Subject: Dancing desk robot for our branch libraries

Hello,

The county library service runs coding and story clubs in its branches. We want a small two-legged robot that dances on a desk, shows a face on a screen and talks through our voice assistant over Wi-Fi. It should walk, turn, and wave its arms from its sides to overhead. A child starts it by touching its head. Our mascot has two horns, so the robot needs them too.

We will buy about 300 a year by tender, at no more than €90 each. The contract asks for easy upkeep: branch staff must be able to replace a failed motor with ordinary hand tools, and take the battery out for storage or recycling with no tools at all.

With its arms down it may stand 125 mm tall, horns included, and with its arms out it may be 250 mm wide. It should weigh no more than 220 g. The face should be at least 25 mm across. When it walks, the free foot should lift at least 4 mm, because our tables have cloths. Each hand should carry a 10 g trinket.

Children lean on things. It must take 50 N pressed down on the head, a 10 N knock from the front on the tip of a horn, and a 20 N push from the front on a hand.

One charge should last half an hour of mixed talking and dancing, and recharging should take under three hours. Our chargers have USB-C plugs with grips up to 12.35 × 6.5 mm. The robots are used indoors, but the van that carries them reaches 40 °C.

A small 3D-printing and electronics assembly workshop will build them. It has no money for moulds and two people at the bench.

Kind regards,
Library Services Procurement

The designer's answer:

**What the dance asks for**

1. **Load cases.** At 190 g (estimated) the robot weighs 1.86 N. The other cases are 50 N on the head, 10 N on a horn tip, 20 N rearward on a hand and 10 g hung from a hand.

2. **Six joints: a yaw hip and a roll ankle per leg, and one shoulder per arm.** The ankles shift the weight and the hips swing the free foot forward or turn the robot. Ankles alone could tip it but not move it on. A knee and a pitching hip in each leg would add four servos: 4 × 8.6 = 34 g, so 224 g before their shells, over the 220 g limit.

3. **One 9 g servo type throughout.** It stalls at 0.15 N·m, and I count on 0.05 N·m in steady use.
   - Ankle, taking the whole weight at half the hip spacing: 1.86 N × 25 mm = 0.047 N·m. Peaks in the gait are estimated at 0.06 to 0.08 N·m.
   - Hip, turning on one sole at friction 0.9 and a 20 mm mean arm: 0.034 N·m.
   - Shoulder, with the 16 g arm (estimated) and the trinket both taken at the hand: 0.026 kg × 9.81 × 47.8 mm = 0.012 N·m.

   A stronger servo would take more of the €90. The ankle has only 7% in hand on an estimated mass, though, so its heating is to be tested.

**Getting the weight over one foot**

4. **The sole reaches 31.7 mm outward and 10.3 mm inward.** Equal ankle angles leave the robot on two sole edges, and it shuffles. Instead one foot pushes off on its outer edge at 68° while the other sole stays flat at 20°. That tilt lifts the pushing ankle to 18.2 + 50·sin 20° = 35 mm, and the outer edge just reaches the floor from there. One arm held out helps to bring the weight over. The standing ankle then goes on to 28°. With the hips twisted 25°, the free ankle is 18.2 + 50·cos 25°·sin 28° = 39.5 mm up and the foot's lowest edge is 33.8 mm below it, so it clears the floor by nearly 6 mm. The short inner side keeps the heels 2 mm apart when both feet turn 45° heels-in.

**One box for head and trunk**

5. **The hip servos, cell, boards and screen share one box.** A separate head would need 52 mm of legs, 26 mm round the hip servos, 39 mm round the 34 mm panel and 10.6 mm of horns. That is 128 mm, over the 125 mm limit.

6. **The contents set the box.**
   - Width: the cell in its channels takes 37 mm. Each side adds 0.4 mm of gap, a 12.2 mm servo, 0.25 mm of play and a 2.4 mm wall, which makes 67.5 mm.
   - Height: 1.4 mm of floor under the 40 mm main board, 0.2 mm of play and the 5.4 mm lid make 47 mm.
   - Front to rear, in 50 mm: panel, backing, main board, servo plugs, cell, speaker.

**Limbs that the shop can repeat**

7. **One sleeve serves as both legs and both arms.** That means one print file and one spare part, which serves the price. The sleeve is 16.4 × 26 × 41 mm and houses the servo of its own joint. Its lower corners swing √(9.8² + 8.2²) = 12.8 mm about the ankle, and the sole lies 13.2 mm below it.

8. **Forks carry ankles and shoulders on both sides.** A 4.3 mm peg turns in a 4.7 mm hole in front, and the servo shaft turns behind. The peg slides down a groove 1.4 mm rearward of its final place, then moves forward into its hole. A horn goes in from behind, and its 7.2 mm hub blocks the shaft slot, so the limb cannot lift out. The 20 N push on a hand loads the peg with 20 × 47.8 / 32 = 30 N, or 7 MPa in bending. It also bends the shoulder's horn at its screw head, with 20 × 6.6 / 1.96 = 67 MPa. That is about the yield of the acetal horns that come with the servos, so the fork horns are of aluminium 6061-T6, which yields at 240 MPa and sees at most 20 × 8.5 / 0.97 = 175 MPa, across the screw hole. The ankles have the same ones, so that no acetal horn is swapped into a shoulder.

9. **The hip hangs on a horn and stands on a collar.** A cross horn is pressed into the leg's end wall, which lies between horn and servo collar with 0.2 mm of play. A press on the head therefore goes from the servo case through its collar into the leg. Each hip then pulls at most 17 N on one ear screw, 0.7 MPa over 4 mm of full thread.

10. **PLA shells, filament printed.** At 300 a year with no mould budget, printing is the way to meet the price. PLA is stiff and softens near 55 °C, 15 °C above the van's heat.

**Power and wires across moving joints**

11. **One 0.8 Ah, 12 A lithium pouch.** All six servos stalled draw 6 × 0.7 A × 5 V = 21 W, about 25 W from the cell with losses and electronics. That is up to 9.1 A as the cell sags, only 9% under the 10 A fuse, so it has to be measured. Three AA cells would weigh about 80 g against 19 g and bring the robot to about 250 g. Two 3 A converters each feed three servos (2.1 A).

12. **Leads travel with the limbs.** The ankle lead rises inside the leg and passes an arc-shaped slot in the body floor, centred on the hip, so ±45° does not shear it. Arm leads enter through notches that the lid closes, with a loop for the swing. All three leads of a side are tied to a mount on the hip servo.

**A head that opens by hand**

13. **The lid hooks in at the front and snaps at the rear.** The cell stands loose in two channels under a foam pad, so it lifts out by hand. A brass button on the lid is the touch sensor. The horns are part of the lid.

**Making**
- Filament printed in PLA: body upright; lid on its rim; sleeves on their closed end; feet sole down; claws on their stems; display backing flat. Pivots and screw pilots are drilled afterwards.
- Touch button: turned brass.
- Main board (four layers) and port board (two layers): FR4.
- Cell pad and microphone gasket: laser-cut adhesive foam.
- Bought: servos, horns, 1.54 inch display, Wi-Fi module, speaker, cell, connectors, switch, screws, washers, nut, solder tag, ties and mounts.

**Assembly**
1. Screw the hip servos to the floor posts and stick on the tie mounts.
2. Press a cross horn into each leg through its side window. Push the leg onto the spline and drive the shaft screw from inside.
3. Feed the ankle plug up through leg and floor, slide in the servo, and screw its ear through the round window.
4. Slide on the foot, then fit its horn and two screws from behind.
5. Build the arms with claws and servos, drop them into the shoulder forks and fit their horns.
6. Fit the port board and speaker, then slide in the main board with the display taped on.
7. Plug in, tie the leads, lower the cell and close the lid.

**Service.** With the lid off, the cell out and its plug pulled, an ankle or shoulder servo comes out after two horn-side screws and one ear screw. Its lead tie must be cut and replaced. A hip servo needs the foot, the ankle servo and the leg off first, and its replacement needs a new tie mount.

**Check against the brief**
- Height, arms down: 52 + 41.6 + 5.4 + 10.6 = 109.6 mm of 125 mm. Met.
- Width, arms out: 2 × (48.6 + 60.6) = 218 mm of 250 mm. Met.
- Mass: 190 g, estimated for prints with light infill; solid ones would take it over 220 g. To be tested.
- Face: 27.7 mm lit width, over 25 mm. Met.
- Foot lift: nearly 6 mm by geometry, but each degree of give in the standing leg costs 0.9 mm, so 2° would bring it under 4 mm. Not shown; the gait is to be tested, and the 28° raised if it falls short.
- Walking, turning and waving: hips ±45°, arms 12° to 180°. To be tested.
- Trinket, 10 g: met at the shoulder, on a soft cord thicker than the claw's 1.8 mm gap. Walking with one in each hand raises the ankle's load to 2.06 N × 25 mm = 0.052 N·m, just over my steady figure. The dance then needs rests on both feet, or the ankles a stronger servo; to be tested.
- 50 N on the head: screws and pegs hold (peg 3 MPa). The lid should bow about 0.7 mm; to be tested.
- 10 N on a horn: 10 × 12.8 / 6.5 = 20 MPa along the rod, against about 50 MPa for PLA, and 10 × 8.4 / 9.9 = 8.5 MPa across the layers, where it holds roughly half as much. Met if the rods are printed solid.
- 20 N on a hand: the peg holds, as does the claw's stem (20 × 17.3 / 36 = 10 MPa across its layers), and the aluminium horn sees at most 175 of its 240 MPa. Its screw is pried with 20 × 12 / 3.5 = 69 N, or 4 MPa over the thread in the PLA. Met on paper; to be tested.
- Half an hour per charge: 3.0 Wh allows 5.9 W on average, less what is left when the robot parks at 3.5 V. To be tested.
- Recharge: 0.8 Ah at 0.5 A is 1.6 h, plus the taper. To be tested.
- USB-C: the recess is 13 × 7.2 mm. Met.
- 40 °C: the shells keep their shape. Creep of the lid's catch and the screwed joints is to be tested at that heat, and the cell's storage limit confirmed by its maker.
- Motor change: screwdriver and side cutters. Met: spare servos are supplied with their leads already cut to length and fitted with plugs, with a tie and a tie mount, and without horns, so that the robot's own go back on. Their shafts come set to mid-travel, and the limb is held at the middle of its swing while horn and shaft are joined. The spline's teeth can still leave it 360 / 21 / 2 = 8.6° off, which the firmware must let the staff trim out; to be tested.
- Battery without tools: met on paper, as the lid unsnaps and the cell's ends stand 11.6 mm above their channels; grip and plug are to be tried by hand. Keeping children away from it: missed, since a child can open the snap too. A catch that opens only to two separate movements made at once, still by hand, has to be worked out: its place in the crowded rim, its spring and its wear in PLA, with trials.
- Touch start and voice: the hardware is there; to be tested with the firmware.
- €90: not costed. Printed shells, one sleeve for four limbs and one small servo type serve it; the aluminium horns and the watchdog add to it. Parts, printer hours and bench hours for two people at six robots a week have to be worked out.

Still open: there is no balance sensor, so a nudge can topple it, even off the desk; a sensor that stops the dance has to be weighed up along with the cell case. The hip has no second bearing beyond the servo's own, whose wear is to be tested.

**A lithium pouch within a child's reach**
- Stall cut-off in the firmware is not enough: if that hangs, a held limb's servo would go on heating in its PLA shell, since its 0.7 A stall does not trip the 0.75 A fuse. A watchdog chip on the main board, outside the controller, therefore cuts power to all servos once the stall check has not pulsed it for 1 s; to be tested with a limb held.
- Nothing here is sized for a fall off the desk, where the soft pouch could be crushed and catch fire. This is missed. It needs a hard case in place of its channels, for some grams and a slightly deeper box (a wider one would load the ankles more), since the speaker lies only 1 mm behind the cell. The case's walls and the new depth have to be worked out, and then proved in drop tests from desk height.

The model below has neither the two-movement catch nor the cell case yet. Both hold up release for the children's sake, and so does the watchdog's test.

design.py (build123d, millimetres) builds the pieces and their assembly, and ends with product, the parts list, where each made piece names the folder of its shop programs. Its other words: bodies: what moves as one, the first standing still; joins: how the copies of a body hold; joints: a tree, each at 0 in the pose drawn; cables: drawn only; order: each copy with the way it comes from, and how far; show: about six seconds of the product at work; in_place: wound, tied or threaded where it sits; yearly: how many are made in a year; spec: the ratings, loads, sizes and flows of such a product; turn: leaves its place by turning; drives: what moves each axis; tools: tool points with their payload; balances: it walks, flies, swims or balances. Part 1 of 2:

FILE: design.py
"""Six-servo desktop biped with a display face: printed shells, hobby servos, a main board and a port board."""
import math

from build123d import *


# ---- Axes. The face looks to -y; the robot's left is +x.
HIP_X = 25
ANKLE_Z = 18.2
SHOULDER_X = 48.6
SHOULDER_H = 30.8  # above the body's underside
LIMB_Y = -1.5  # middle of all four sleeves, and the hip axes
LEFT_ARM_ANGLE = 28.5  # from hanging
RIGHT_ARM_ANGLE = 37.5
HIP_RANGE = 45
ANKLE_RANGE = 70
ARM_LOWEST, ARM_HIGHEST = 12, 180

# ---- Gait: one foot pushes off on its outer edge until the weight is over the other sole, whose ankle then lifts it clear
PUSH, TIP = 68, 20  # pushing and standing ankle; the standing sole is flat, and the weight lies 2 or more inside its edge
LEAN = 28  # standing ankle while the hips twist; the weight lies 8 inside, and the free foot is 6 off the floor
STRIDE = 25
ARM_OUT, ARM_IN, ARM_REST = 90, 20, 45  # from hanging; the arm on the standing side is held out

# ---- 9 g servo: ears' underside on z = 0, output along +z, short end and lead at +x
SERVO_L = 22.8
SERVO_W = 12.2
SERVO_UP = 6.8  # case top
SERVO_DOWN = 15.9  # case bottom
SERVO_NOSE = 6.1  # output axis to the short end
SERVO_MID = SERVO_NOSE - SERVO_L / 2
SERVO_PLAY = 0.25  # each side, in its pocket
EARS_L = 32.3
EAR_T = 2.4
EAR_PITCH = 27.8
EAR_NEAR, EAR_FAR = SERVO_MID + EAR_PITCH / 2, SERVO_MID - EAR_PITCH / 2
COLLAR_D = 11.6
COLLAR_TOP = 10.8
GEAR_COVER_D = 5.6
GEAR_COVER_X = -6.6
SPLINE_D = 4.8  # 21-tooth micro servo spline, M2 centre thread
SPLINE_TEETH = 21
SPLINE_TOP = 13.8
SPLINE_THREAD = 4.5
LEAD_Z = -11.9
CORE_D = 1.1  # one core of a flat lead

# ---- Servo horns, trimmed to length, the single ones drilled for their screw
HORN_SEAT = COLLAR_TOP + 0.5
HORN_H = 3.9
HORN_T = 1.6
HUB_D = 7.2
HORN_ROOT_W, HORN_TIP_W = 5.4, 4.2
HORN_REACH = 12
HORN_SCREW_R = 8.5
CROSS_W = 3.8
CROSS_X, CROSS_Y = 8, 6.2  # half lengths
CROSS_GRIP, CROSS_LEAD_IN = 0.04, 0.3  # its slot is this much narrower than its arms
HORN_PLAY = 0.2  # each side, in its pocket

# ---- Pilot holes of the tapping screws
PILOT_20, PILOT_29 = 1.6, 2.3

# ---- Limb sleeve, leg and arm alike: joint axis along y, closed end at +z
SLEEVE_W = 16.4
SLEEVE_D = 26
SLEEVE_L = 31.2  # axis to the closed end
SLEEVE_OPEN = 9.8  # axis to the open end
SLEEVE_R = 1.5
SLEEVE_FRONT = 1.6
SLEEVE_END = 4.4
CEILING = SLEEVE_L - SLEEVE_END
POCKET_FRONT = SLEEVE_FRONT - SLEEVE_D / 2
EAR_Y = POCKET_FRONT + SERVO_PLAY + SERVO_DOWN
HIP_GAP = 0.2  # the end wall lies between horn and collar: it hangs on the horn, and bears on the collar under a load
CROSS_SEAT = SLEEVE_L + HIP_GAP - (HORN_SEAT - COLLAR_TOP) - (HORN_H - HORN_T)
PORT_D = 8  # round window, in line with the ear screw
WINDOW_W = 15.6
WINDOW_Y = -2.8
WINDOW_STRAIGHT = 5
WINDOW_ARCH = 11.5
PEG_D = 4.3
PEG_L = 3.2
LEAD_GROOVE_W, LEAD_GROOVE_DEPTH = 4.2, 0.95
LEAD_GAP_W = 5.4  # opening in the end wall, as wide as the pocket: the ankle lead swings in it, and its plug passes aslant
REAR_RELIEF = 0.7  # lets the sleeve slide back in its fork
LEAD_EASE = 0.4  # chamfer where a lead rubs

# ---- Forks of feet and shoulders, along y from the sleeve's middle
CHEEK_T = 3.6
FORK_FRONT = -SLEEVE_D / 2 - 0.4 - CHEEK_T
HORN_SINK = 0.8  # the horn lies this deep under the rear cheek's face
FORK_REAR = EAR_Y + HORN_SEAT + HORN_H + HORN_SINK
HORN_FLOOR = FORK_REAR - HORN_SINK - HORN_T
PIVOT_D, PIVOT_EASE = 4.7, 0.4
FORK_SHIFT = 1.4  # the peg goes down its groove this far back, then forward into its hole
GROOVE_FLOOR = -SLEEVE_D / 2 - PEG_L + FORK_SHIFT - 0.2
GROOVE_MOUTH = 5.6
PAD_FROM, PAD_T = 6.6, 3.2  # thickening behind the horn's screw
EDGE_R = 1.2

# ---- Foot
SOLE_W = 42
SOLE_T = 5
SOLE_R = 4
TOE = 5.5
HEEL = 5.2
CHEEK_W = 20.6
CHEEK_TOP = 9.8  # above the ankle axis
CHEEK_R = 8
RAMP_W, RAMP_H = 3.8, 4.2
ROOT_R = 1  # blend of the cheeks into the sole
CHEEK_HOLE_D, CHEEK_HOLE_DROP = 2, 7.4

# ---- Claw
CLAW_T = 6
CLAW_OUTLINE = [(4.6, 4), (11.2, 11.8), (9.8, 22.6), (3.2, 29.4), (0.9, 29)]  # half width, distance from the sleeve
CLAW_EYE_D, CLAW_EYE_Z = 7.8, 16.6
JAW_FLARE, JAW_EASE = 0.8, 0.4
WRIST_D, WRIST_T, WRIST_L = 11.6, 9, 5.6
STEM_L = 4
WRIST_SEAT = 0.45  # the wrist's cone sits in this chamfer of the sleeve
CLAW_PILOT_DEPTH = 10
WASHER_D, WASHER_HOLE, WASHER_T = 11, 3.7, 0.8

# ---- Body, from the middle of its underside
BODY_Z = 52
BODY_W = 67.5
BODY_D = 50
BODY_H = 41.6
BODY_R = 6
WALL = 2.4
FLOOR = 2
INNER_X, INNER_Y = BODY_W / 2 - WALL, BODY_D / 2 - WALL
SCREEN = 30.8
SCREEN_H = 21.6
MIC_X, MIC_H, MIC_D = 18, 27, 1.2
BRACKET_TOP = 6.8  # from the shoulder axis, like the next four
BRACKET_TIP = 4.8
BRACKET_REAR_TIP = 6.5
BRACKET_KNEE = 6
BRACKET_ROOT = 23.6
BRACKET_HORN_ANGLE = 45  # the horn points down and inward
HIP_EAR_H = ANKLE_Z + SLEEVE_L + HIP_GAP + COLLAR_TOP - BODY_Z
POST_W, POST_L = 10, 4.8
ARC_INNER, ARC_OUTER = 10.6, 14.8  # slot in the floor about each hip axis, in which the ankle lead follows its leg
ARC_INWARD, ARC_RAMP = 80, 1.1  # degrees from the front; slope that guides the plug in
NOTCH_W, NOTCH_H = 6, 32.5  # arm leads
ARM_LEAD_Y = EAR_Y + LEAD_Z
USB_PLUG_W, USB_PLUG_H, USB_RECESS = 13, 7.2, 1.3  # takes a USB Type-C plug's grip, 12.35 x 6.5 at most
GRILLE_SLOTS, GRILLE_PITCH, GRILLE_W = 7, 3, 1.6

# ---- Lid: hooked in at the front, then pressed down; the rear wall springs 0.5 to let the catch in and out
LID_H = 5.4
SEAM = 0.3  # chamfer on the body where the lid meets it
LID_T = 2
SKIRT = 1.3
LID_PLAY = 0.2
TONGUE_H = 3
HOOK, HOOK_L, HOOK_X, HOOK_H = 1, 5, 24.6, 1.6
CATCH, CATCH_L = 0.9, 12
SEAT_DEPTH, SEAT_H, SEAT_BACKING = 1.1, 2, 1.4  # seats of hooks and catch in the tongue
LID_TILT = 5  # lifts the rear skirt off the tongue
ANTLER_W, ANTLER_X, ANTLER_H, ANTLER_ANGLE = 3.4, 12.4, 10.6, 41
ANTLER_DEPTH, ANTLER_Y = 4.4, 4
HOLD_DOWN_X = 22

BUTTON_D, BUTTON_RIM, BUTTON_H = 15, 1.8, 3.2
BUTTON_Y = -13
BUTTON_CROWN_R = ((BUTTON_D / 2) ** 2 + (BUTTON_H - BUTTON_RIM) ** 2) / (2 * (BUTTON_H - BUTTON_RIM))
BUTTON_STEM_D, BUTTON_STEM_L, BUTTON_STEM_CHAMFER = 3, 10.5, 0.4  # M3
BUTTON_PITCH, BUTTON_THREAD_L = 0.5, 6
BUTTON_DIMPLE_D = 1.2
TAG_T, TAG_EYE = 0.3, 10.5

# ---- Display: 1.54 inch panel, 240 x 240, 12-way ribbon at 0.5 pitch
PANEL_W, PANEL_H, PANEL_T = 32, 34, 2
PANEL_TOP = SCREEN_H + SCREEN / 2 + 0.4
PANEL_Y = -23.7
RIBBON_W, RIBBON_T = 6.5, 0.2
BACKING_T, TAIL_POCKET, TAIL_ROOM = 2.2, 1.4, 2.1  # rigid plate behind the glass, with blind pockets over the board's pins
FOAM_R = 1
GASKET_D, GASKET_HOLE, GASKET_T, GASKET_SQUEEZE = 6, 2, 2, 0.7

# ---- Main board: upright, parts to the rear; u across, v up from its lower edge
BOARD_W, BOARD_H, BOARD_T, BOARD_R = 61, 40, 1.6, 1
BOARD_Y = PANEL_Y + PANEL_T + BACKING_T
BOARD_FOOT = 1.4
BOARD_PLAY = 0.2
BOARD_SET_BACK = 0.1  # the gasket holds the board against the rear of its slots
GUIDE_U = 28.9  # the guides cover the board from here outward
TAIL_L = 2.6  # the pins of headers and sockets are clipped 1 above the board
MODULE_L, MODULE_W, MODULE_T, MODULE_H, ANTENNA_L = 25.5, 18, 0.8, 3.1, 6.3  # ESP32-S3-WROOM-1
MODULE_AT = (GUIDE_U - 0.65 - MODULE_L / 2, 26.5)  # its antenna stops short of the guide
MIC_AT = (-MIC_X, MIC_H - BOARD_FOOT)
MIC_HOLE = 0.5
HEADERS_AT = [(-16 + 3 * k, 19.1) for k in range(6)]
HEADER_PITCH, HEADER_BASE, HEADER_HOLE = 2.54, 2.5, 1
PIN = 0.64
CONTACT_GRIP = 0.04  # a plug's contacts are this much tighter than its pins
SERVO_PLUG_L, SERVO_PLUG_W, SERVO_PLUG_T = 14, 7.9, 2.6
CELL_SOCKET_AT, SPEAKER_SOCKET_AT, TOUCH_SOCKET_AT, HARNESS_SOCKET_AT = (-11.2, 35.4), (-8.7, 27.6), (-1.6, 27.6), (10.2, 3.2)
MICRO_FIT = dict(ways=3, pitch=3, width=9.7, up=2.5, down=2.4, height=9.9, proud=7, pin=0.64, hole=1.02)  # Molex Micro-Fit+
MICRO_FIT_PEGS, MICRO_FIT_PEG_HOLE = [(-6, 1.96), (6, 1.96)], 1.27
PH = dict(ways=2, pitch=2, width=5.9, up=1.7, down=2.8, height=6, proud=2, pin=0.5, hole=0.75)  # JST PH
ZH = dict(ways=6, pitch=1.5, width=10.5, up=1.3, down=2.2, height=4.5, proud=1.5, pin=0.5, hole=0.73)  # JST ZH
MAIN_SOCKETS = [(CELL_SOCKET_AT, MICRO_FIT), (SPEAKER_SOCKET_AT, PH), (TOUCH_SOCKET_AT, PH), (HARNESS_SOCKET_AT, ZH)]
SOCKET_FLOOR, SOCKET_WALL = 1.8, 0.6
RIBBON_SOCKET_AT = (0, 10.8)
RIBBON_SOCKET_W, RIBBON_SOCKET_L, RIBBON_SOCKET_T = 13.3, 4.6, 1.9  # Amphenol F32Q, 12 ways

# ---- Port board: flat, low against the rear wall; u across, v forward from its rear edge
PORT_W, PORT_L = 24, 26
PORT_Y, PORT_H = INNER_Y - 0.1, 5
PORT_SCREWS_AT, PORT_SCREW_HOLE, PORT_BOSS_D = [(-8, 15), (8, 15)], 2.2, 5
PORT_SOCKET_AT = (0, 22.5)
USB_AT = (-6.6, 2.4)
USB_W, USB_H, USB_L = 8.94, 3.26, 7.3  # USB Type-C receptacle, mouth 8.34 x 2.56
USB_LEGS = [(x, v, long) for x in (-4.32, 4.32) for v, long in ((3.13, 1.7), (-1.05, 1.2))]
USB_PEGS = [(-2.89, 2.6), (2.89, 2.6)]
SWITCH_L, SWITCH_W, SWITCH_H, SWITCH_TRAVEL = 8.6, 4.4, 4.5, 2
LEVER_W, LEVER_T, LEVER_L = 2, 1.5, 7
SWITCH_AT = (6.3, SWITCH_H / 2)
SWITCH_PINS, SWITCH_LEGS = (-2, 0, 2), (-4.1, 4.1)
SWITCH_PIN_HOLE, SWITCH_LEG_HOLE = 0.9, 1.5

# ---- Cell: upright in two channels, held down by a pad in the lid; with the lid off it lifts out by its ends
CELL_L, CELL_W, CELL_T, CELL_BOARD = 34, 30, 10, 3
CELL_Y = 11.6
CELL_END_PLAY, CELL_SWELL = 0.3, 0.5
CHANNEL_WALL, CHANNEL_REACH, CHANNEL_H = 1.2, 4.5, 32
CELL_PAD_L, CELL_PAD_W, CELL_PAD_T, CELL_PAD_SQUEEZE = 12, 5, 2, 0.6
CELL_TOP = BODY_H + LID_H - LID_T - CELL_PAD_T + CELL_PAD_SQUEEZE

# ---- Speaker
SPEAKER_D, SPEAKER_DEPTH, SPEAKER_RIM, SPEAKER_GASKET = 28, 5, 2, 0.6
SPEAKER_TRAY, SPEAKER_FLOOR, SPEAKER_CUP = 2.6, 22, 13.5
SPEAKER_VENT_R = (SPEAKER_CUP + SPEAKER_FLOOR) / 4
SPEAKER_H = 25.4
CRADLE_GAP = 18

# ---- Strain relief on each hip servo: a tie round the three leads and the bar of a stuck-on mount
MOUNT_W, MOUNT_T, MOUNT_H, MOUNT_BAR = 12, 1, 3.2, 2.2
MOUNT_Y, MOUNT_FOOT = 3, HIP_EAR_H + SERVO_DOWN
TIE_W, TIE_T = 2.5, 1
TIE_LOOP_W, TIE_LOOP_H = 4.4, 5.1
TIE_HEAD_L, TIE_HEAD_W, TIE_HEAD_H = 5, 4.7, 3.6

UP = (Align.CENTER, Align.CENTER, Align.MIN)
DOWN = (Align.CENTER, Align.CENTER, Align.MAX)


def across(y):
    """The plane at that y, with x to the right and z up; its normal points to the front."""
    return Plane.XZ.offset(-y)


def horn_outline(play=0):
    with BuildSketch() as outline:
        Circle(HUB_D / 2 + play)
        tip = HORN_REACH - HORN_TIP_W / 2
        root, end = HORN_ROOT_W / 2 + play, HORN_TIP_W / 2 + play
        Polygon((0, -root), (tip, -end), (tip, end), (0, root), align=None)
        with Locations((tip, 0)):
            Circle(end)
    return outline.sketch


def fork_cuts(height, horn_angle):
    """What a fork loses about its axis: peg hole and groove in front; shaft slot, horn pocket and pilot behind."""
    front_inside, rear_inside = FORK_FRONT + CHEEK_T, FORK_REAR - CHEEK_T
    with BuildPart() as cuts:
        with BuildSketch(across(FORK_FRONT)):
            Circle(PIVOT_D / 2)
        extrude(amount=-CHEEK_T)
        with Locations(across(FORK_FRONT)):
            Cone(PIVOT_D / 2, PIVOT_D / 2 + PIVOT_EASE, PIVOT_EASE, align=DOWN)
        with BuildSketch(across(front_inside)):
            Polygon((PIVOT_D / 2, 0), (GROOVE_MOUTH / 2, height), (-GROOVE_MOUTH / 2, height), (-PIVOT_D / 2, 0), align=None)
        extrude(amount=front_inside - GROOVE_FLOOR)
        with BuildSketch(across(rear_inside)):
            Circle(HUB_D / 2 + HORN_PLAY)
            Polygon((SPLINE_D / 2 + 0.2, 0), (GROOVE_MOUTH / 2, height), (-GROOVE_MOUTH / 2, height), (-SPLINE_D / 2 - 0.2, 0), align=None)
        extrude(amount=-CHEEK_T)
        with BuildSketch(across(FORK_REAR)):
            add(horn_outline(HORN_PLAY), rotation=horn_angle)
        extrude(amount=FORK_REAR - HORN_FLOOR)
        with BuildSketch(across(FORK_REAR)):
            with PolarLocations(HORN_SCREW_R, 1, horn_angle):
                Circle(PILOT_20 / 2)
        extrude(amount=CHEEK_T + PAD_T)
    return cuts.part


def bracket_outline(tip, top_r):
    """One shoulder plate about the shoulder axis; it reaches 1 into the body's wall."""
    wall = BODY_W / 2 - SHOULDER_X
    slope = (BRACKET_ROOT - BRACKET_KNEE) / (BRACKET_TIP - wall)
    with BuildSketch() as outline:
        Polygon((wall - 1, -BRACKET_ROOT - slope), (tip, slope * (tip - BRACKET_TIP) - BRACKET_KNEE), (tip, BRACKET_TOP), (wall - 1, BRACKET_TOP), align=None)
        knee, corner = outline.vertices().group_by(Axis.X)[-1].sort_by(Axis.Y)
        fillet(corner, top_r)
        fillet(outline.vertices().sort_by_distance(knee)[0], 4)
    return outline.sketch


def shoulder_fork():
    """The left pair of shoulder plates, about the shoulder axis."""
    wall = BODY_W / 2 - SHOULDER_X
    front, rear = bracket_outline(BRACKET_TIP, 5), bracket_outline(BRACKET_REAR_TIP, 3)
    with BuildPart() as fork:
        extrude(across(FORK_FRONT) * front, amount=CHEEK_T, dir=(0, 1, 0))
        extrude(across(FORK_REAR) * rear, amount=CHEEK_T, dir=(0, -1, 0))
        rims = fork.edges().group_by(Axis.Y)
        fillet([e for e in rims[0] + rims[-1] if e.center().X > wall], 0.8)
        with BuildSketch(across(FORK_REAR - CHEEK_T)):
            add(rear)
            with PolarLocations(PAD_FROM, 1, 180 + BRACKET_HORN_ANGLE):
                Rectangle(8, 40, align=(Align.MIN, Align.CENTER), mode=Mode.INTERSECT)
            with Locations((-GROOVE_MOUTH / 2, 0)):
                Rectangle(SLEEVE_W, 2 * BRACKET_ROOT, align=(Align.MIN, Align.CENTER), mode=Mode.SUBTRACT)
        extrude(amount=PAD_T)
        with BuildSketch(Plane.XY.offset(BRACKET_TOP - 0.8)):  # blend into the wall
            for y, way in ((FORK_FRONT, -1), (FORK_REAR, 1)):
                with Locations((wall + 0.2, y + way * 0.6)):
                    Rectangle(2.4, 1.2)
                with Locations((wall + 1.4, y + way * 1.5)):
                    Circle(1.5, mode=Mode.SUBTRACT)
        extrude(amount=-(BRACKET_TOP + BRACKET_ROOT - 3.2))
        add(fork_cuts(BRACKET_TOP, 180 + BRACKET_HORN_ANGLE), mode=Mode.SUBTRACT)
    return fork.part


def lead_arc():
    """What the floor and the front post lose about the left hip's axis: from the side wall round to the inside, with its rims eased."""
    wall, e = INNER_X - HIP_X, LEAD_EASE
    with BuildPart() as arc:
        with BuildSketch(Plane.XZ.rotated((0, 0, -90 - ARC_INWARD))):
            Polygon((ARC_INNER - ARC_RAMP, 0), (ARC_OUTER + e, 0), (ARC_OUTER, e), (ARC_OUTER, FLOOR - e), (ARC_OUTER + e, FLOOR), (ARC_OUTER + e, HIP_EAR_H),
                    (ARC_INNER, HIP_EAR_H), (ARC_INNER, FLOOR), align=None)
        revolve(axis=Axis.Z, revolution_arc=ARC_INWARD + 50)
        with BuildSketch(Plane.XZ):
            Polygon((wall + e, 0), (ARC_OUTER, 0), (ARC_OUTER, HIP_EAR_H), (wall, HIP_EAR_H), (wall, e), align=None)
        extrude(amount=2 * ARC_OUTER, both=True, mode=Mode.SUBTRACT)
    return arc.part


def make_body():
    hips = [(side * HIP_X, LIMB_Y) for side in (-1, 1)]
    board_mid = BOARD_Y + BOARD_T / 2
    with BuildPart() as body:
        with BuildSketch():
            RectangleRounded(BODY_W, BODY_D, BODY_R)
        extrude(amount=BODY_H)
        chamfer(body.edges().group_by(Axis.Z)[0], 1.2, 1)
        chamfer(body.edges().group_by(Axis.Z)[-1], SEAM)
        with BuildSketch(Plane.XY.offset(BODY_H)):  # tongue under the lid
            inset = SKIRT + LID_PLAY
            RectangleRounded(BODY_W - 2 * inset, BODY_D - 2 * inset, BODY_R - inset)
        extrude(amount=TONGUE_H)
        chamfer(body.edges().group_by(Axis.Z)[-1], 0.3)
        left = shoulder_fork().moved(Location((SHOULDER_X, LIMB_Y, SHOULDER_H)))
        add([left, left.mirror(Plane.YZ)])
        with BuildSketch(Plane.XY.offset(FLOOR)):
            RectangleRounded(2 * INNER_X, 2 * INNER_Y, BODY_R - WALL)
        extrude(amount=BODY_H + TONGUE_H, mode=Mode.SUBTRACT)

        # Seats of the lid's hooks and catch, each backed by a corbel, and a notch for the thumbnail
        for x, way, length in ((-HOOK_X, -1, HOOK_L), (HOOK_X, -1, HOOK_L), (0, 1, CATCH_L)):
            inner, top = way * (INNER_Y - SEAT_BACKING), BODY_H + TONGUE_H
            with BuildSketch(Plane.YZ.offset(x)):
                Polygon((way * INNER_Y, BODY_H - 0.4 - SEAT_BACKING), (inner, BODY_H - 0.4), (inner, top), (way * INNER_Y, top), align=None)
            extrude(amount=0.65 * length, both=True, dir=(1, 0, 0))
            with Locations((x, way * (BODY_D / 2 - inset), BODY_H)):
                Box(length + 3 * LID_PLAY, 2 * SEAT_DEPTH, SEAT_H, align=UP, mode=Mode.SUBTRACT)
        with Locations((0, BODY_D / 2, BODY_H)):
            Box(CATCH_L, 2, 1.2, align=DOWN, mode=Mode.SUBTRACT)

        # Face: window, the channel that the panel slides down, microphone rib and port
        with BuildSketch(across(-BODY_D / 2)):
            with Locations((0, SCREEN_H)):
                RectangleRounded(SCREEN, SCREEN, 1.2)
        extrude(amount=-WALL, mode=Mode.SUBTRACT)
        channel = PANEL_W / 2 + 0.3
        with BuildSketch(Plane.XY.offset(FLOOR)):
            with Locations((0, PANEL_Y - 0.1)):
                Rectangle(2 * channel, WALL, align=(Align.CENTER, Align.MIN))
        extrude(amount=BODY_H + TONGUE_H, mode=Mode.SUBTRACT)
        with BuildSketch(Plane.YZ.offset(channel)):
            face = BOARD_Y - GASKET_T + GASKET_SQUEEZE
            Polygon((-INNER_Y, FLOOR), (face, FLOOR), (face, MIC_H + 4), (-INNER_Y, MIC_H + 9), align=None)
        extrude(amount=5)
        with BuildSketch(across(-BODY_D / 2)):
            with Locations((MIC_X, MIC_H)):
                Circle(MIC_D / 2)
        extrude(amount=-(BODY_D / 2 + face), mode=Mode.SUBTRACT)

        # Guides for the board, with a lead-in, and its groove in the floor
        with BuildSketch(Plane.XY.offset(FLOOR)):
            with Locations((0, board_mid)):
                Rectangle(2 * INNER_X + 1, BOARD_T + 3.2)
                Rectangle(2 * GUIDE_U, BOARD_T + 3.2, mode=Mode.SUBTRACT)
        extrude(amount=BODY_H - FLOOR - 2)
        with BuildSketch(Plane.YZ):
            half, top = BOARD_T / 2 + BOARD_PLAY, BODY_H - 2
            with Locations((board_mid - BOARD_SET_BACK, 0)):
                Polygon((-half, BOARD_FOOT), (half, BOARD_FOOT), (half, top - 1.5), (half + 0.6, top), (-half - 0.6, top), (-half, top - 1.5), align=None)
        extrude(amount=BOARD_W / 2 + BOARD_PLAY, both=True, mode=Mode.SUBTRACT)

        # Hip servo seats: two posts, a pocket for the case, a keyhole for the collar
        with BuildSketch(Plane.XY.offset(FLOOR)):
            with Locations(*[(x + math.copysign(1.5, x), y - SERVO_MID) for x, y in hips]):
                Rectangle(POST_W, SERVO_L + 2 * (SERVO_PLAY + POST_L))
        extrude(amount=HIP_EAR_H - EAR_T - FLOOR)
        with BuildSketch(Plane.XY.offset(HIP_EAR_H - SERVO_UP - SERVO_PLAY)):
            with Locations(*[(x, y - SERVO_MID) for x, y in hips]):
                Rectangle(2 * (INNER_X - HIP_X), SERVO_L + 2 * SERVO_PLAY)
        extrude(amount=SERVO_UP, mode=Mode.SUBTRACT)
        seat_edges = body.edges().filter_by(Axis.X).filter_by_position(Axis.Z, HIP_EAR_H - EAR_T - 0.01, HIP_EAR_H - EAR_T + 0.01)
        chamfer([e for e in seat_edges if abs(e.center().Y - LIMB_Y + SERVO_MID) < SERVO_L / 2 + 1], 0.4)
        with BuildSketch():
            with Locations(*hips):
                Circle(COLLAR_D / 2 + SERVO_PLAY)
                with Locations((0, -GEAR_COVER_X)):
                    Circle(GEAR_COVER_D / 2 + SERVO_PLAY)
                with Locations((0, -EAR_NEAR), (0, -EAR_FAR)):
                    Circle(PILOT_20 / 2)
        extrude(amount=HIP_EAR_H, mode=Mode.SUBTRACT)

        left = lead_arc().moved(Location((HIP_X, LIMB_Y, 0)))
        add([left, left.mirror(Plane.YZ)], mode=Mode.SUBTRACT)

        # Port board: two bosses and a rib; in the rear wall the USB-C opening, the recess for its plug and the switch's slot
        screws = [(-u, PORT_Y - v) for u, v in PORT_SCREWS_AT]
        with BuildSketch(Plane.XY.offset(FLOOR)):
            with Locations(*screws):
                Circle(PORT_BOSS_D / 2)
            with Locations((0, INNER_Y)):
                Rectangle(1.8, PORT_L / 2, align=(Align.CENTER, Align.MAX))
        extrude(amount=PORT_H - FLOOR)
        with Locations(*[(x, y, PORT_H) for x, y in screws]):
            Hole(PILOT_20 / 2, PORT_H)
        usb = (-USB_AT[0], PORT_H + BOARD_T + USB_H / 2)
        with BuildSketch(across(BODY_D / 2)):
            with Locations(usb):
                RectangleRounded(USB_W + 0.7, USB_H + 0.7, 1.4)
            with Locations((-SWITCH_AT[0], PORT_H + BOARD_T + SWITCH_W / 2)):
                RectangleRounded(LEVER_W + SWITCH_TRAVEL + 0.8, LEVER_T + 0.8, 0.4)
        extrude(amount=WALL, mode=Mode.SUBTRACT)
        with BuildSketch(across(BODY_D / 2)):
            with Locations(usb):
                RectangleRounded(USB_PLUG_W, USB_PLUG_H, 1.6)
        extrude(amount=USB_RECESS, mode=Mode.SUBTRACT)

        # Channels for the cell's ends, with a ledge and a lead-in; their walls part it from the hip servos
        room_l, room_t = CELL_L + 2 * CELL_END_PLAY, CELL_T + 2 * CELL_SWELL
        with BuildPart(mode=Mode.PRIVATE) as channels:
            with Locations((0, CELL_Y, FLOOR)):
                Box(room_l + 2 * CHANNEL_WALL, room_t + 2 * CHANNEL_WALL, CHANNEL_H - FLOOR, align=UP)
            with Locations((0, CELL_Y, CELL_TOP - CELL_W)):
                Box(room_l, room_t, CELL_W, align=UP, mode=Mode.SUBTRACT)
            chamfer(channels.faces().sort_by(Axis.Z)[-1].inner_wires()[0].edges(), 0.4)
            Box(CELL_L - 2 * CHANNEL_REACH, BODY_D, BODY_H, align=UP, mode=Mode.SUBTRACT)
            with BuildSketch(across(CELL_Y)):  # lets the outer servo plugs be drawn back
                x, z, half = room_l / 2, BOARD_FOOT + HEADERS_AT[0][1], SERVO_PLUG_W / 2 + 0.3
                Polygon((0, z - half), (x, z - half), (x, z + half), (0, z + half + x), align=None)
            extrude(amount=CELL_T, mode=Mode.SUBTRACT)
        add(channels.part)

        # Speaker cradle, room for the cone, and grille in the rear wall
        rim = SPEAKER_D / 2 + BOARD_PLAY
        with BuildPart(mode=Mode.PRIVATE) as cradle:
            with Locations(across(INNER_Y) * Pos(0, SPEAKER_H)):
                Cone(rim + 3.4, rim + 1.2, 2, align=UP)
                Cylinder(rim, 2, align=UP, mode=Mode.SUBTRACT)
            split(bisect_by=Plane.XY.offset(SPEAKER_H), keep=Keep.BOTTOM)
            split(bisect_by=Plane((0, INNER_Y, PORT_H + BOARD_T + SWITCH_W + 0.6), z_dir=(0, 1, 1)))  # clears the port board's parts
            Box(CRADLE_GAP, BODY_D, SPEAKER_H, align=UP, mode=Mode.SUBTRACT)
        add(cradle.part)
        with Locations(across(INNER_Y) * Pos(0, SPEAKER_H)):
            Cone(SPEAKER_D / 2 - SPEAKER_RIM - 0.8, SPEAKER_D / 2 - SPEAKER_RIM, 0.8, align=DOWN, mode=Mode.SUBTRACT)
        with BuildSketch(across(BODY_D / 2)):
            for k in range(GRILLE_SLOTS):
                x = (k - GRILLE_SLOTS // 2) * GRILLE_PITCH
                with Locations((x, SPEAKER_H)):
                    SlotCenterToCenter(round(2 * math.sqrt(10**2 - x**2)), GRILLE_W, rotation=90)
        extrude(amount=WALL, mode=Mode.SUBTRACT)

        # Notches for the arm leads, closed by the lid, with both mouths eased
        with BuildPart(mode=Mode.PRIVATE) as notch:
            for x, flare in ((INNER_X, LEAD_EASE), (INNER_X + LEAD_EASE, 0), (BODY_W / 2 - LEAD_EASE, 0), (BODY_W / 2, LEAD_EASE)):
                with BuildSketch(Plane.YZ.offset(x)):
                    with Locations((LIMB_Y + ARM_LEAD_Y, NOTCH_H - flare)):
                        RectangleRounded(NOTCH_W + 2 * flare, BODY_H, 2 + flare, align=(Align.CENTER, Align.MIN))
            loft(ruled=True)
        add([notch.part, notch.part.mirror(Plane.YZ)], mode=Mode.SUBTRACT)
    return body.part


def make_lid():
    with BuildPart() as lid:
        with BuildSketch():
            RectangleRounded(BODY_W, BODY_D, BODY_R)
        extrude(amount=LID_H)
        fillet(lid.edges().group_by(Axis.Z)[-1], 0.8)
        with BuildSketch():  # hollow, round the button's boss and two ribs that hold the board down
            RectangleRounded(BODY_W - 2 * SKIRT, BODY_D - 2 * SKIRT, BODY_R - SKIRT)
            with Locations((0, BUTTON_Y)):
                Circle(4.5, mode=Mode.SUBTRACT)
            with Locations(*[(side * HOLD_DOWN_X, BOARD_Y + BOARD_T) for side in (-1, 1)]):
                RectangleRounded(5, 4, 1, mode=Mode.SUBTRACT)
        extrude(amount=LID_H - LID_T, mode=Mode.SUBTRACT)
        root = BODY_D / 2 - SKIRT
        with BuildSketch(Plane.YZ.offset(-HOOK_X), Plane.YZ.offset(HOOK_X)):
            Polygon((-root, 0), (HOOK - root, HOOK), (HOOK - root, HOOK_H), (-root, HOOK_H), align=None)
        extrude(amount=HOOK_L / 2, both=True)
        with BuildSketch(Plane.YZ):  # catch, ramped at 45 both ways
            Polygon((root, 0), (root, 2 * CATCH + 0.3), (root - CATCH, CATCH + 0.3), (root - CATCH, CATCH), align=None)
        extrude(amount=CATCH_L / 2, both=True)
        with Locations((0, BUTTON_Y, LID_H)):
            Hole(BUTTON_STEM_D / 2 + 0.2)
        with BuildPart(mode=Mode.PRIVATE) as antler:  # a slanted rod with a flared foot, cut off level and blunted
            lean = math.radians(ANTLER_ANGLE)
            for rise, swell in ((0, 0.9), (0.8, 0.35), (2.2, 0), (ANTLER_H - 0.6, 0), (ANTLER_H, -0.55)):
                with BuildSketch(Plane.XY.offset(LID_H + rise)):
                    with Locations((ANTLER_X + rise / math.tan(lean), ANTLER_Y)):
                        Ellipse(ANTLER_W / 2 / math.sin(lean) + swell, ANTLER_DEPTH / 2 + swell)
            loft(ruled=True)
        add([antler.part, antler.part.mirror(Plane.YZ)])
    return lid.part


def make_sleeve():
    pocket_w = SERVO_W + 2 * SERVO_PLAY
    case_end = SERVO_L - SERVO_NOSE + SERVO_PLAY
    with BuildPart() as sleeve:
        with BuildSketch(Plane.XY.offset(-SLEEVE_OPEN)):
            RectangleRounded(SLEEVE_W, SLEEVE_D, SLEEVE_R)
        extrude(amount=SLEEVE_OPEN + SLEEVE_L)
        chamfer(sleeve.edges().group_by(Axis.Z)[-1], 0.8)
        with BuildSketch(Plane.YZ):  # servo pocket, open to the rear up to the gear cover; the far ear lies on the step
            ear, case_top = EAR_Y + EAR_T, EAR_Y + SERVO_UP + SERVO_PLAY
            cover_end = GEAR_COVER_D / 2 - GEAR_COVER_X + 0.6
            Polygon((POCKET_FRONT - 0.5, -SLEEVE_OPEN), (SLEEVE_D / 2, -SLEEVE_OPEN), (SLEEVE_D / 2, cover_end), (case_top + 0.4, cover_end), (case_top, cover_end + 0.6),
                    (case_top, case_end), (ear + 0.4, case_end), (ear, case_end + 0.4), (ear, CEILING), (POCKET_FRONT, CEILING), (POCKET_FRONT, 1 - SLEEVE_OPEN), align=None)
        extrude(amount=pocket_w / 2, both=True, mode=Mode.SUBTRACT)
        with BuildSketch(Plane.YZ):
            rear = SLEEVE_D / 2
            Polygon((rear - REAR_RELIEF, -SLEEVE_OPEN), (rear, -SLEEVE_OPEN), (rear, cover_end + REAR_RELIEF), (rear - REAR_RELIEF, cover_end), align=None)
        extrude(amount=SLEEVE_W / 2, both=True, mode=Mode.SUBTRACT)
        with BuildSketch(Plane.XY.offset(-SLEEVE_OPEN)):  # grooves for the lead
            with Locations((0, ARM_LEAD_Y)):
                Rectangle(pocket_w + 2 * LEAD_GROOVE_DEPTH, LEAD_GROOVE_W)
        extrude(amount=SLEEVE_OPEN + CEILING, mode=Mode.SUBTRACT)
        with BuildSketch(Plane.YZ):  # side windows
            with Locations((WINDOW_Y, CEILING - WINDOW_STRAIGHT)):
                Ellipse(WINDOW_ARCH, WINDOW_W / 2, rotation=90)
                Rectangle(WINDOW_W, WINDOW_ARCH, align=(Align.CENTER, Align.MIN), mode=Mode.SUBTRACT)
                Rectangle(WINDOW_W, WINDOW_STRAIGHT, align=(Align.CENTER, Align.MIN))
        extrude(amount=SLEEVE_W / 2, both=True, mode=Mode.SUBTRACT)
        with BuildSketch(across(-SLEEVE_D / 2)):
            with Locations((0, -EAR_FAR)):
                Circle(PORT_D / 2)
        extrude(amount=-SLEEVE_FRONT, mode=Mode.SUBTRACT)
        with BuildSketch(across(SLEEVE_D / 2)):
            with Locations((0, -EAR_FAR)):
                Circle(PILOT_20 / 2)
        extrude(amount=SLEEVE_D / 2, mode=Mode.SUBTRACT)
        slot, e = (CROSS_W - CROSS_GRIP) / 2, CROSS_LEAD_IN
        with BuildSketch() as section:  # slots for a cross horn, with a lead-in; the long one notches the side walls
            Polygon((slot + e, CEILING), (slot, CEILING + e), (slot, CROSS_SEAT), (-slot, CROSS_SEAT), (-slot, CEILING + e), (-slot - e, CEILING), align=None)
        extrude(Plane.YZ * section.sketch, amount=SLEEVE_W / 2, both=True, mode=Mode.SUBTRACT)
        extrude(Plane.XZ * section.sketch, amount=CROSS_Y + 2 * HORN_PLAY, both=True, mode=Mode.SUBTRACT)
        with BuildSketch(Plane.XY.offset(CEILING)):  # hub or claw stem; ankle lead
            Circle(HUB_D / 2 + HORN_PLAY)
            with Locations((0, POCKET_FRONT)):
                RectangleRounded(pocket_w, LEAD_GAP_W, 0.6, align=(Align.CENTER, Align.MIN))
        extrude(amount=SLEEVE_END, mode=Mode.SUBTRACT)
        chamfer([edge for mouth in sleeve.faces().sort_by(Axis.Z)[-1].inner_wires() for edge in mouth.edges()], WRIST_SEAT)
        with BuildSketch(across(-SLEEVE_D / 2)):
            Circle(PEG_D / 2)
        extrude(amount=PEG_L)
        chamfer(sleeve.faces().sort_by(Axis.Y)[0].edges(), 0.3)
    return sleeve.part


def make_left_foot():
    """Origin on the floor under the ankle axis; the sole reaches out to +x."""
    front, rear = FORK_FRONT - TOE, FORK_REAR + HEEL
    side = CHEEK_W / 2
    with BuildSketch() as cheek:
        Polygon((-side, 1.5), (side + RAMP_W, 1.5), (side + RAMP_W, SOLE_T), (side, SOLE_T + RAMP_H), (side, ANKLE_Z + CHEEK_TOP), (-side, ANKLE_Z + CHEEK_TOP), align=None)
        fillet(cheek.vertices().group_by(Axis.Y)[-1], CHEEK_R)
    with BuildPart() as foot:
        extrude(across(FORK_FRONT) * cheek.sketch, amount=CHEEK_T, dir=(0, 1, 0))
        extrude(across(FORK_REAR) * cheek.sketch, amount=CHEEK_T, dir=(0, -1, 0))
        rims = foot.edges().group_by(Axis.Y)
        fillet([e for e in rims[0] + rims[-1] if e.center().Z > SOLE_T], EDGE_R)
        with BuildPart(mode=Mode.PRIVATE) as sole:
            with BuildSketch():
                with Locations((-side, front)):
                    RectangleRounded(SOLE_W, rear - front, SOLE_R, align=(Align.MIN, Align.MIN))
            extrude(amount=SOLE_T)
            fillet(sole.edges().group_by(Axis.Z)[-1], 1.6)
            chamfer(sole.edges().group_by(Axis.Z)[0], 0.8)
        add(sole.part)
        with BuildPart(mode=Mode.PRIVATE) as blends:  # they run out toward both ends
            with BuildSketch(Plane.YZ):
                for y, way in ((FORK_FRONT, -1), (FORK_REAR, 1)):
                    with Locations((y, SOLE_T)):
                        Rectangle(2 * ROOT_R, ROOT_R, align=(Align.CENTER, Align.MIN))
                    with Locations((y + way * ROOT_R, SOLE_T + ROOT_R)):
                        Circle(ROOT_R, mode=Mode.SUBTRACT)
            extrude(amount=CHEEK_W, both=True)
            with BuildSketch(Plane.XY.offset(SOLE_T)):
                with Locations((EDGE_R / 2 - side, FORK_FRONT - ROOT_R)):
                    RectangleRounded(CHEEK_W + RAMP_W - 1.5 * EDGE_R, FORK_REAR - FORK_FRONT + 2 * ROOT_R, SOLE_R, align=(Align.MIN, Align.MIN))
            extrude(amount=ROOT_R, mode=Mode.INTERSECT)
        add(blends.part)
        with BuildSketch(across(FORK_FRONT + CHEEK_T)):  # ramp between the cheeks, hollowed for the leg's swing
            Polygon((3, SOLE_T), (side + RAMP_W, SOLE_T), (side, SOLE_T + RAMP_H), (3, SOLE_T + RAMP_H), align=None)
            with Locations((0, ANKLE_Z)):
                Circle(ANKLE_Z - SOLE_T + 0.4, mode=Mode.SUBTRACT)
        extrude(amount=-(FORK_REAR - FORK_FRONT - 2 * CHEEK_T))
        with Locations((0, FORK_REAR - CHEEK_T - PAD_T / 2, SOLE_T)):
            Box(8, PAD_T, ANKLE_Z - PAD_FROM - SOLE_T, align=UP)
        with Locations((0, 0, ANKLE_Z)):
            add(fork_cuts(CHEEK_TOP, -90), mode=Mode.SUBTRACT)
        with BuildSketch(across(FORK_FRONT)):
            with Locations((0, ANKLE_Z - CHEEK_HOLE_DROP)):
                Circle(CHEEK_HOLE_D / 2)
        extrude(amount=-CHEEK_T, mode=Mode.SUBTRACT)
    return foot.part


def make_right_foot():
    with BuildPart() as foot:
        add(make_left_foot())
        mirror(about=Plane.YZ, mode=Mode.REPLACE)
    return foot.part


def make_claw():
    """Origin on the wrist's seat; the jaws point to +z."""
    gap, jaw_tip = CLAW_OUTLINE[-1][0], CLAW_OUTLINE[-2][0]
    with BuildPart() as claw:
        with BuildSketch(Plane.YZ):
            *back, (_, mouth) = CLAW_OUTLINE
            half = [*back, (gap + JAW_FLARE, mouth), (gap, mouth - 2 * JAW_FLARE), (gap, CLAW_EYE_Z)]
            Polygon(*half, *[(-y, z) for y, z in reversed(half)], align=None)
            with Locations((0, CLAW_EYE_Z)):
                Circle(CLAW_EYE_D / 2, mode=Mode.SUBTRACT)
        extrude(amount=CLAW_T / 2, both=True)
        rims = claw.edges().group_by(Axis.X)
        chamfer([e for e in rims[0] + rims[-1] if e.geom_type == GeomType.LINE and abs(e.center().Y) > jaw_tip], 0.9)
        with Locations(Plane.YZ.offset(CLAW_T / 2) * Pos(0, CLAW_EYE_Z), Plane.YZ.offset(-CLAW_T / 2) * Pos(0, CLAW_EYE_Z) * Rot(180, 0, 0)):
            Cone(CLAW_EYE_D / 2, CLAW_EYE_D / 2 + JAW_EASE, JAW_EASE, align=DOWN, mode=Mode.SUBTRACT)
        with BuildPart(mode=Mode.PRIVATE) as wrist:
            with BuildSketch(Plane.XZ):
                with BuildLine():
                    stem, cone, neck = HUB_D / 2, WRIST_SEAT + HORN_PLAY, WRIST_T / 2 - 0.2
                    Polyline((neck, WRIST_L), (0, WRIST_L), (0, -STEM_L), (stem - 0.4, -STEM_L), (stem, 0.4 - STEM_L), (stem, -cone), (stem + cone + 1, 1))
                    ThreePointArc((stem + cone + 1, 1), (WRIST_D / 2, WRIST_L / 2), (neck, WRIST_L))
                make_face()
            revolve(axis=Axis.Z)
            Box(WRIST_T, 2 * WRIST_D, 4 * WRIST_L, mode=Mode.INTERSECT)
        add(wrist.part)
        with Locations((0, 0, -STEM_L)):
            Cylinder(PILOT_29 / 2, CLAW_PILOT_DEPTH, align=UP, mode=Mode.SUBTRACT)
    return claw.part


def make_touch_button():
    with BuildPart() as button:
        with BuildSketch(Plane.XZ):
            with BuildLine():
                r, stem, dimple, lead_in = BUTTON_D / 2, BUTTON_STEM_D / 2, BUTTON_DIMPLE_D / 2, BUTTON_STEM_CHAMFER
                Polyline((dimple, BUTTON_H), (0, BUTTON_H - dimple), (0, -BUTTON_STEM_L), (stem - lead_in, -BUTTON_STEM_L), (stem, lead_in - BUTTON_STEM_L),
                         (stem, 0), (r, 0), (r, BUTTON_RIM))
                RadiusArc((r, BUTTON_RIM), (dimple, BUTTON_H), -BUTTON_CROWN_R)
            make_face()
        revolve(axis=Axis.Z)
    return button.part


def make_display_backing():
    """In the main board's u and v; the glass lies on z = 0. Its window fits round the ribbon's socket, which locates it."""
    low = PANEL_TOP - PANEL_H - BOARD_FOOT
    with BuildPart() as backing:
        with BuildSketch():
            with Locations((0, low)):
                RectangleRounded(PANEL_W, PANEL_H, 1, align=(Align.CENTER, Align.MIN))
            with Locations(RIBBON_SOCKET_AT):
                Rectangle(RIBBON_SOCKET_W + 0.6, RIBBON_SOCKET_L + 0.6, mode=Mode.SUBTRACT)
                Rectangle(RIBBON_W + 1, PANEL_H, align=(Align.CENTER, Align.MAX), mode=Mode.SUBTRACT)
            with Locations(MIC_AT):
                Circle(GASKET_D / 2 + 0.3, mode=Mode.SUBTRACT)
        extrude(amount=BACKING_T)
        with BuildSketch(Plane.XY.offset(BACKING_T)):
            with Locations(*HEADERS_AT):
                Rectangle(TAIL_ROOM, 2 * HEADER_PITCH + TAIL_ROOM)
            for at, kind in MAIN_SOCKETS:
                with Locations(at):
                    Rectangle((kind["ways"] - 1) * kind["pitch"] + TAIL_ROOM, TAIL_ROOM + 0.6)
            with Locations(RIBBON_SOCKET_AT):  # the socket's solder feet
                Rectangle(RIBBON_W + 1, RIBBON_SOCKET_L + 3)
        extrude(amount=-TAIL_POCKET, mode=Mode.SUBTRACT)
    return backing.part


def make_cell_pad():
    with BuildPart() as pad:
        with BuildSketch():
            RectangleRounded(CELL_PAD_L, CELL_PAD_W, FOAM_R)
        extrude(amount=CELL_PAD_T)
    return pad.part


def make_microphone_gasket():
    with BuildPart() as gasket:
        with BuildSketch():
            Circle(GASKET_D / 2)
            Circle(GASKET_HOLE / 2, mode=Mode.SUBTRACT)
        extrude(amount=GASKET_T)
    return gasket.part


def make_main_board():
    with BuildPart() as board:
        with BuildSketch():
            RectangleRounded(BOARD_W, BOARD_H, BOARD_R, align=(Align.CENTER, Align.MIN))
            with Locations(*HEADERS_AT):
                with GridLocations(0, HEADER_PITCH, 1, 3):
                    Circle(HEADER_HOLE / 2, mode=Mode.SUBTRACT)
            for at, kind in MAIN_SOCKETS:
                with Locations(at):
                    with GridLocations(kind["pitch"], 0, kind["ways"], 1):
                        Circle(kind["hole"] / 2, mode=Mode.SUBTRACT)
            with Locations(CELL_SOCKET_AT):
                with Locations(*MICRO_FIT_PEGS):
                    Circle(MICRO_FIT_PEG_HOLE / 2, mode=Mode.SUBTRACT)
            with Locations(MIC_AT):
                Circle(MIC_HOLE / 2, mode=Mode.SUBTRACT)
        extrude(amount=BOARD_T)
    return board.part


def make_port_board():
    with BuildPart() as board:
        with BuildSketch():
            RectangleRounded(PORT_W, PORT_L, BOARD_R, align=(Align.CENTER, Align.MIN))
            with Locations(*PORT_SCREWS_AT):
                Circle(PORT_SCREW_HOLE / 2, mode=Mode.SUBTRACT)
            with Locations(PORT_SOCKET_AT):
                with GridLocations(ZH["pitch"], 0, ZH["ways"], 1):
                    Circle(ZH["hole"] / 2, mode=Mode.SUBTRACT)
            with Locations(SWITCH_AT):
                for places, hole in ((SWITCH_PINS, SWITCH_PIN_HOLE), (SWITCH_LEGS, SWITCH_LEG_HOLE)):
                    with Locations(*[(u, 0) for u in places]):
                        Circle(hole / 2, mode=Mode.SUBTRACT)
            with Locations(USB_AT):
                for u, v, long in USB_LEGS:
                    with Locations((u, v)):
                        SlotOverall(long, 0.6, rotation=90, mode=Mode.SUBTRACT)
                with Locations(*USB_PEGS):
                    Circle(0.65 / 2, mode=Mode.SUBTRACT)
        extrude(amount=BOARD_T)
    return board.part

# ---- Bought parts
def make_servo_case():
    with BuildPart() as case:
        with BuildSketch(Plane.XY.offset(-SERVO_DOWN)):
            with Locations((SERVO_MID, 0)):
                RectangleRounded(SERVO_L, SERVO_W, 0.6)
        extrude(amount=SERVO_DOWN + SERVO_UP)
        with BuildSketch(Plane.XY.offset(3.6), Plane.XY.offset(-10.2)):  # seams of top cover and bottom cap
            with Locations((SERVO_MID, 0)):
                Rectangle(SERVO_L + 1, SERVO_W + 1)
                Rectangle(SERVO_L - 0.5, SERVO_W - 0.5, mode=Mode.SUBTRACT)
        extrude(amount=0.25, mode=Mode.SUBTRACT)
        with BuildSketch():  # slotted ears
            with Locations((SERVO_MID, 0)):
                RectangleRounded(EARS_L, SERVO_W, 1)
                with GridLocations(EAR_PITCH, 0, 2, 1):
                    Circle(1.1, mode=Mode.SUBTRACT)
                with GridLocations(EARS_L, 0, 2, 1):
                    Rectangle(EARS_L - EAR_PITCH, 1.1, mode=Mode.SUBTRACT)
        extrude(amount=EAR_T)
        with BuildSketch(Plane.XY.offset(SERVO_UP)):
            Circle(COLLAR_D / 2)
            with Locations((GEAR_COVER_X, 0)):
                Circle(GEAR_COVER_D / 2)
        extrude(amount=COLLAR_TOP - SERVO_UP)
        with Locations((0, 0, COLLAR_TOP)):
            Hole(SPLINE_D / 2 + 0.05, 3)
        with Locations((SERVO_NOSE, 0, LEAD_Z)):  # where the lead comes out
            Box(1, 3 * CORE_D + 0.6, CORE_D + 0.6, mode=Mode.SUBTRACT)
    return case.part


def spline_outline():
    with BuildSketch() as outline:
        Polygon(*[Vector(SPLINE_D / 2 - 0.25 * (k % 2), 0).rotate(Axis.Z, 180 * k / SPLINE_TEETH) for k in range(2 * SPLINE_TEETH)], align=None)
    return outline.sketch


def make_servo_output():
    with BuildPart() as output:
        with Locations((0, 0, COLLAR_TOP - 3)):
            Cylinder(SPLINE_D / 2, HORN_SEAT - COLLAR_TOP + 3, align=UP)
        extrude(Plane.XY.offset(HORN_SEAT) * spline_outline(), amount=SPLINE_TOP - HORN_SEAT)
        with Locations((0, 0, SPLINE_TOP)):
            Hole(1, SPLINE_THREAD)
    return output.part


def horn(outline, screws=()):
    """A horn in its servo's coordinates."""
    with BuildPart() as moulding:
        with Locations((0, 0, HORN_SEAT)):
            Cylinder(HUB_D / 2, HORN_H, align=UP)
        chamfer(moulding.edges().group_by(Axis.Z)[0], 0.3)
        extrude(Plane.XY.offset(HORN_SEAT + HORN_H - HORN_T) * outline, amount=HORN_T)
        extrude(Plane.XY.offset(HORN_SEAT) * spline_outline(), amount=SPLINE_TOP - HORN_SEAT, mode=Mode.SUBTRACT)
        with Locations((0, 0, HORN_SEAT + HORN_H)):
            Hole(1.1)
            for screw in screws:
                with Locations(screw):
                    Hole(1.05)
    return moulding.part


def make_single_horn():
    return horn(horn_outline(), [(HORN_SCREW_R, 0)])


def make_cross_horn():
    with BuildSketch() as cross:
        RectangleRounded(2 * CROSS_Y, CROSS_W, 0.8)
        RectangleRounded(CROSS_W, 2 * CROSS_X, 0.8)
    return horn(cross.sketch)


def pan_screw(d, length, head_d, head_h, point):
    with BuildPart() as screw:
        with BuildSketch(Plane.XZ):
            tip = 0.1 * d if point else 0.38 * d
            Polygon((0, -length), (tip, -length), (d / 2, (0.8 * d if point else 0.12 * d) - length), (d / 2, 0), (head_d / 2, 0), (head_d / 2, head_h), (0, head_h), align=None)
        revolve(axis=Axis.Z)
        fillet(screw.edges().group_by(Axis.Z)[-1], head_h / 2)
        with BuildSketch(Plane.XY.offset(head_h)):  # cross recess
            Rectangle(0.55 * head_d, 0.13 * head_d)
            Rectangle(0.13 * head_d, 0.55 * head_d)
        extrude(amount=-0.6 * head_h, mode=Mode.SUBTRACT)
    return screw.part


def make_shaft_screw():
    return pan_screw(2, 5, 4, 1.6, False)


def make_ear_screw():
    return pan_screw(2, 8, 3.8, 1.66, True)


def make_horn_screw():
    return pan_screw(2, 6, 3.8, 1.66, True)


def make_board_screw():
    return make_horn_screw()


def make_claw_screw():
    return pan_screw(2.9, 9.5, 5.5, 2.4, True)


def make_claw_washer():
    with BuildPart() as washer:
        Cylinder(WASHER_D / 2, WASHER_T, align=UP)
        Hole(WASHER_HOLE / 2)
    return washer.part


def make_button_nut():
    with BuildPart() as nut:
        with BuildSketch():
            RegularPolygon(2.75, 6, major_radius=False)
        extrude(amount=2.4)
        with Locations((0, 0, 2.4)):  # collar with the nylon ring
            Cone(2.6, 2.2, 1.6, align=UP)
        Hole(BUTTON_STEM_D / 2)
    return nut.part


def make_solder_tag():
    with BuildPart() as tag:
        with BuildSketch():
            Circle(2.75)
            with Locations((TAG_EYE / 2, 0)):
                SlotCenterToCenter(TAG_EYE, 3)
            Circle(1.6, mode=Mode.SUBTRACT)
            with Locations((TAG_EYE, 0)):
                Circle(0.7, mode=Mode.SUBTRACT)
        extrude(amount=TAG_T)
    return tag.part


def make_display_panel():
    """Origin in the middle of the glass's lower edge; the glass faces -y."""
    with BuildPart() as panel:
        with BuildSketch(across(0)):
            RectangleRounded(PANEL_W, PANEL_H, 0.4, align=(Align.CENTER, Align.MIN))
        extrude(amount=-PANEL_T)
    return panel.part


def make_display_ribbon():
    """In the panel's coordinates: it folds round the lower edge and rises into its socket."""
    behind = PANEL_T + BACKING_T - RIBBON_SOCKET_T / 2
    r = (behind - PANEL_T / 2) / 2
    end = BOARD_FOOT + RIBBON_SOCKET_AT[1] - (PANEL_TOP - PANEL_H)
    with BuildPart() as ribbon:
        with BuildSketch(Plane.YZ):
            with Locations((behind - r, 0)):
                Circle(r + RIBBON_T / 2)
                Circle(r - RIBBON_T / 2, mode=Mode.SUBTRACT)
                Rectangle(4 * r, 2 * r, align=(Align.CENTER, Align.MIN), mode=Mode.SUBTRACT)
            with Locations((behind, 0)):
                Rectangle(RIBBON_T, end, align=(Align.CENTER, Align.MIN))
        extrude(amount=RIBBON_W / 2, both=True)
    return ribbon.part


def make_ribbon_socket():
    with BuildPart() as socket:
        Box(RIBBON_SOCKET_W, RIBBON_SOCKET_L, RIBBON_SOCKET_T, align=DOWN)
        with Locations((0, -RIBBON_SOCKET_L / 4, -RIBBON_SOCKET_T / 2)):
            Box(RIBBON_W, RIBBON_SOCKET_L / 2, RIBBON_T, mode=Mode.SUBTRACT)
    return socket.part


def make_controller_module():
    """The antenna lies at +x."""
    with BuildPart() as module:
        Box(MODULE_L, MODULE_W, MODULE_T, align=UP)
        with BuildSketch(Plane.XY.offset(MODULE_T)):  # shield
            with Locations((-ANTENNA_L / 2, 0)):
                RectangleRounded(MODULE_L - ANTENNA_L - 1.6, MODULE_W - 2.2, 0.5)
        extrude(amount=MODULE_H - MODULE_T)
    return module.part


def make_servo_header():
    with BuildPart() as header:
        Box(HEADER_PITCH, 3 * HEADER_PITCH, HEADER_BASE, align=UP)
        with BuildSketch(Plane.XY.offset(-TAIL_L)):
            with GridLocations(0, HEADER_PITCH, 1, 3):
                Rectangle(PIN, PIN)
        extrude(amount=TAIL_L + HEADER_BASE + 6)
    return header.part


def make_servo_plug():
    with BuildPart() as plug:
        Box(SERVO_PLUG_T, SERVO_PLUG_W, SERVO_PLUG_L, align=UP)
        chamfer(plug.edges().filter_by(Axis.Z).group_by(Axis.X)[0], 0.6)  # plus is the middle pin, so a plug that is turned round does no harm
        with GridLocations(0, HEADER_PITCH, 1, 3):
            Box(PIN - CONTACT_GRIP, PIN - CONTACT_GRIP, 6.5, align=UP, mode=Mode.SUBTRACT)
    return plug.part


def keyed_socket(ways, pitch, width, up, down, height, proud, pin, hole):
    with BuildPart() as socket:
        with Locations((0, (up - down) / 2)):
            Box(width, up + down, height, align=UP)
        with BuildSketch(Plane.XY.offset(SOCKET_FLOOR)):
            with Locations((0, (up - down) / 2)):
                Rectangle(width - 2 * SOCKET_WALL, up + down - 2 * SOCKET_WALL)
            with Locations((0, up)):  # keyway
                Rectangle(pitch, 4 * SOCKET_WALL)
        extrude(amount=height, mode=Mode.SUBTRACT)
        with BuildSketch(Plane.XY.offset(-TAIL_L)):
            with GridLocations(pitch, 0, ways, 1):
                Rectangle(pin, pin)
        extrude(amount=TAIL_L + height - 1)
    return socket.part


def keyed_plug(ways, pitch, width, up, down, height, proud, pin, hole):
    """In its socket's coordinates."""
    with BuildPart() as plug:
        with BuildSketch(Plane.XY.offset(SOCKET_FLOOR)):
            with Locations((0, (up - down) / 2)):
                Rectangle(width - 2 * SOCKET_WALL - 0.1, up + down - 2 * SOCKET_WALL - 0.1)
            with Locations((0, up - SOCKET_WALL)):  # key
                Rectangle(pitch - 0.2, 2 * SOCKET_WALL)
        extrude(amount=height + proud - SOCKET_FLOOR)
        with GridLocations(pitch, 0, ways, 1):
            Box(pin - CONTACT_GRIP, pin - CONTACT_GRIP, height - 0.5, align=UP, mode=Mode.SUBTRACT)
    return plug.part


def make_cell_socket():
    with BuildPart() as socket:
        add(keyed_socket(**MICRO_FIT))
        with Locations((0, (MICRO_FIT["up"] - MICRO_FIT["down"]) / 2)):  # foot with the two locating pegs
            Box(12.65, MICRO_FIT["up"] + MICRO_FIT["down"], SOCKET_FLOOR, align=UP)
        with Locations(*MICRO_FIT_PEGS):
            Cylinder(MICRO_FIT_PEG_HOLE / 2 - 0.05, TAIL_L, align=DOWN)
    return socket.part


def make_cell_plug():
    return keyed_plug(**MICRO_FIT)


def make_lead_socket():
    return keyed_socket(**PH)


def make_lead_plug():
    return keyed_plug(**PH)


def make_harness_socket():
    return keyed_socket(**ZH)


def make_harness_plug():
    return keyed_plug(**ZH)


def make_usb_socket():
    """The mouth faces -y."""
    with BuildPart() as socket:
        with BuildSketch(across(-USB_L / 2)):
            with Locations((0, USB_H / 2)):
                RectangleRounded(USB_W, USB_H, 1.2)
        extrude(amount=-USB_L)
        with BuildSketch(across(-USB_L / 2)):
            with Locations((0, USB_H / 2)):
                RectangleRounded(8.34, 2.56, 1.1)
                Rectangle(6.7, 0.7, mode=Mode.SUBTRACT)  # tongue
        extrude(amount=-6.2, mode=Mode.SUBTRACT)
        for u, v, long in USB_LEGS:
            with Locations((u, v, -1)):
                Box(0.28, long - 0.5, 2.4, align=UP)
    return socket.part
